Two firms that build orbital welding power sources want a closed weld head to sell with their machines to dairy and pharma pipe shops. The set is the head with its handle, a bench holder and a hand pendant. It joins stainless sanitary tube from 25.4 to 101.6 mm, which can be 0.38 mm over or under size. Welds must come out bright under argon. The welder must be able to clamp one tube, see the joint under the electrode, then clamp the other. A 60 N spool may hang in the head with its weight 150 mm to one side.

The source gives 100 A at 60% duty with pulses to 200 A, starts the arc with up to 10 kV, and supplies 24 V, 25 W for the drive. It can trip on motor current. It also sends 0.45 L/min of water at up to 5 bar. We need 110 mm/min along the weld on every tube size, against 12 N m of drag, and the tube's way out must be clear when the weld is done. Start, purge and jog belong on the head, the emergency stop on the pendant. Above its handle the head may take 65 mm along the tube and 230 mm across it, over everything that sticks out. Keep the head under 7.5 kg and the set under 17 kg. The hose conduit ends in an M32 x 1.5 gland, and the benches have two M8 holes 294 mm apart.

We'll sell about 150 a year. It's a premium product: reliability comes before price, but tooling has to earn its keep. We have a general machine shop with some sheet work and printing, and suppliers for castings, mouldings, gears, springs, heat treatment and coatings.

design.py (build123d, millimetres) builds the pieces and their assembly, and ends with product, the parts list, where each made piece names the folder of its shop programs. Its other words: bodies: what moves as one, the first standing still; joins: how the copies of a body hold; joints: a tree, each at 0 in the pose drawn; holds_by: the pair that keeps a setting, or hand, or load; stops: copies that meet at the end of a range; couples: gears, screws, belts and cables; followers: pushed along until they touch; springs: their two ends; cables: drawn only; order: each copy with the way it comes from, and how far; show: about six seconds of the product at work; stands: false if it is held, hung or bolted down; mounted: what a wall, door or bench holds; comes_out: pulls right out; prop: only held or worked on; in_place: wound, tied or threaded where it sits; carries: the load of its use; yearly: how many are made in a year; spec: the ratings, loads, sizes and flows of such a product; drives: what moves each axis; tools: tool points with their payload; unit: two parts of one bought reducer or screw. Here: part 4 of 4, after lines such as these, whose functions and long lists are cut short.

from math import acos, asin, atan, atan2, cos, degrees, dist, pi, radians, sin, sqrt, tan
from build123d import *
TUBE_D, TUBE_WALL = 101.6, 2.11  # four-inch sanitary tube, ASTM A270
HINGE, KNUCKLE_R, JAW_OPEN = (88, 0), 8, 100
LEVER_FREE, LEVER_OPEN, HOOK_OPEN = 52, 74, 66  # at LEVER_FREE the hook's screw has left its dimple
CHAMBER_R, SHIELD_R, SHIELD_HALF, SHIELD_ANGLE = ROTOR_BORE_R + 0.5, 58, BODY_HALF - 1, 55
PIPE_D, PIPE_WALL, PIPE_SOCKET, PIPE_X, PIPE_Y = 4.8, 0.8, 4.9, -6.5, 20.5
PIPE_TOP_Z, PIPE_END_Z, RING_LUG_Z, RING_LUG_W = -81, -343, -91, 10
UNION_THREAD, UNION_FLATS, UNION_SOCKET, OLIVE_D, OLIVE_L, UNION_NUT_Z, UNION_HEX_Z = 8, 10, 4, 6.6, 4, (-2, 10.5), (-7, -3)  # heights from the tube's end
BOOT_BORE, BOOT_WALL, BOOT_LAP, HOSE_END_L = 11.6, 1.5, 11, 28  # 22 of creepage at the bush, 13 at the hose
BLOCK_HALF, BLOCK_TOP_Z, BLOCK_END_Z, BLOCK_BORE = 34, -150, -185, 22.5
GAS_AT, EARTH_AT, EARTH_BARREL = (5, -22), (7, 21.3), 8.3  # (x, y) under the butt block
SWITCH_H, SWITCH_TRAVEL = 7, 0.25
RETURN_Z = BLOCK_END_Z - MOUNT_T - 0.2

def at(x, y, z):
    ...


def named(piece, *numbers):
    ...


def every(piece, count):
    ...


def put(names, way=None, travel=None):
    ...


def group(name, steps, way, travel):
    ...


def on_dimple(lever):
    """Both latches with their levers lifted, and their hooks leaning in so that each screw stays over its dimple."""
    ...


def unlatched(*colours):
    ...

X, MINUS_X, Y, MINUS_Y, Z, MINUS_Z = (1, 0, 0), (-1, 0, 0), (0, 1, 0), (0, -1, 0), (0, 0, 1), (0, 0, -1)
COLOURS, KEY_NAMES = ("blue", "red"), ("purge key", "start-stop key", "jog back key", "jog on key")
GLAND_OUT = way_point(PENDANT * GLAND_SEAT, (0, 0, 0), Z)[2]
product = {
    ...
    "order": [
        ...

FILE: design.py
        *group("pendant", [put("Pendant shell-1"), put("Pendant gland-1", GLAND_OUT, 15),
                           {"put": ["Gland nut-1"], "path": [[-25 * c for c in GLAND_OUT], [0, 50, 0]]},
                           *group("pendant face", [put("Pendant face-1"), put("Emergency stop-1", Y, 15), put(["Stop contacts-1", *every("Push button", 4)], MINUS_Y, 15),
                                                   put(every("Button nut", 4), Y, 12)], Y, 40), put(every("Pendant screw", 6), Y, 12)], Y, 60),
        *group("eye", [put("Screw eye-1"), put("Eye nut-1", X, 15)], MINUS_X, 15), {"put": ["Split ring-1"], "in_place": "threaded"},
        put([*every("Power plug", 3), "Gas plug-1", *every("Control plug", 2)], MINUS_X, 30),
    ],
    "show": [
        *[{"move": on_dimple(LEVER_FREE * k / 3), "seconds": 0.15, "steady": True} for k in (1, 2, 3)], {"move": unlatched(*COLOURS), "seconds": 0.3},
        {"move": {"red jaw": JAW_OPEN}, "seconds": 0.6}, {"move": {"blue jaw": JAW_OPEN}, "seconds": 0.6},
        {"move": {"orbit": 360}, "seconds": 2, "steady": True},  # a dry run, to see the electrode follow the joint
        {"move": {"blue jaw": 0}, "seconds": 0.5}, {"move": {"red jaw": 0}, "seconds": 0.5},
        {"move": on_dimple(LEVER_FREE), "seconds": 0.3}, *[{"move": on_dimple(LEVER_FREE * k / 3), "seconds": 0.15, "steady": True} for k in (2, 1, 0)],
        {"move": {"start-stop key": SWITCH_TRAVEL}, "seconds": 0.1}, {"move": {"start-stop key": 0}, "seconds": 0.1},
        {"move": {"orbit": 720}, "seconds": 1.5, "steady": True},  # the weld
    ],
    "carries": [{"on": named("Collet", 1, 3), "newtons": 60}],  # a spool piece; long tubes have their own stands
    "stands": False,
    "mounted": ["Bench bracket-1", *every("Bench bolt", 2)],
    "spec": {
        "grams": 6500 + 7000 + 1200,
        "volts": 24, "watts": 25,
        "mates": [["End plate-1", "M32x1.5"]],
        "loads": [{"joint": "orbit", "newton_metres": 12}],
        "flows": [{"of": "water", "bar": 5, "in": at(PIPE_X, PIPE_Y, PIPE_END_Z + UNION_HEX_Z[0] - HOSE_END_L + 2), "out": at(PIPE_X, -PIPE_Y, RETURN_Z - HOSE_END_L + 2), "bore": 3},
                  {"of": "argon", "bar": 0.03, "in": at(*GAS_AT, BLOCK_END_Z - 12), "out": at(-8, 0, -(TUBE_D / 2 + SHIELD_R) / 2), "bore": 2}],
    },
}
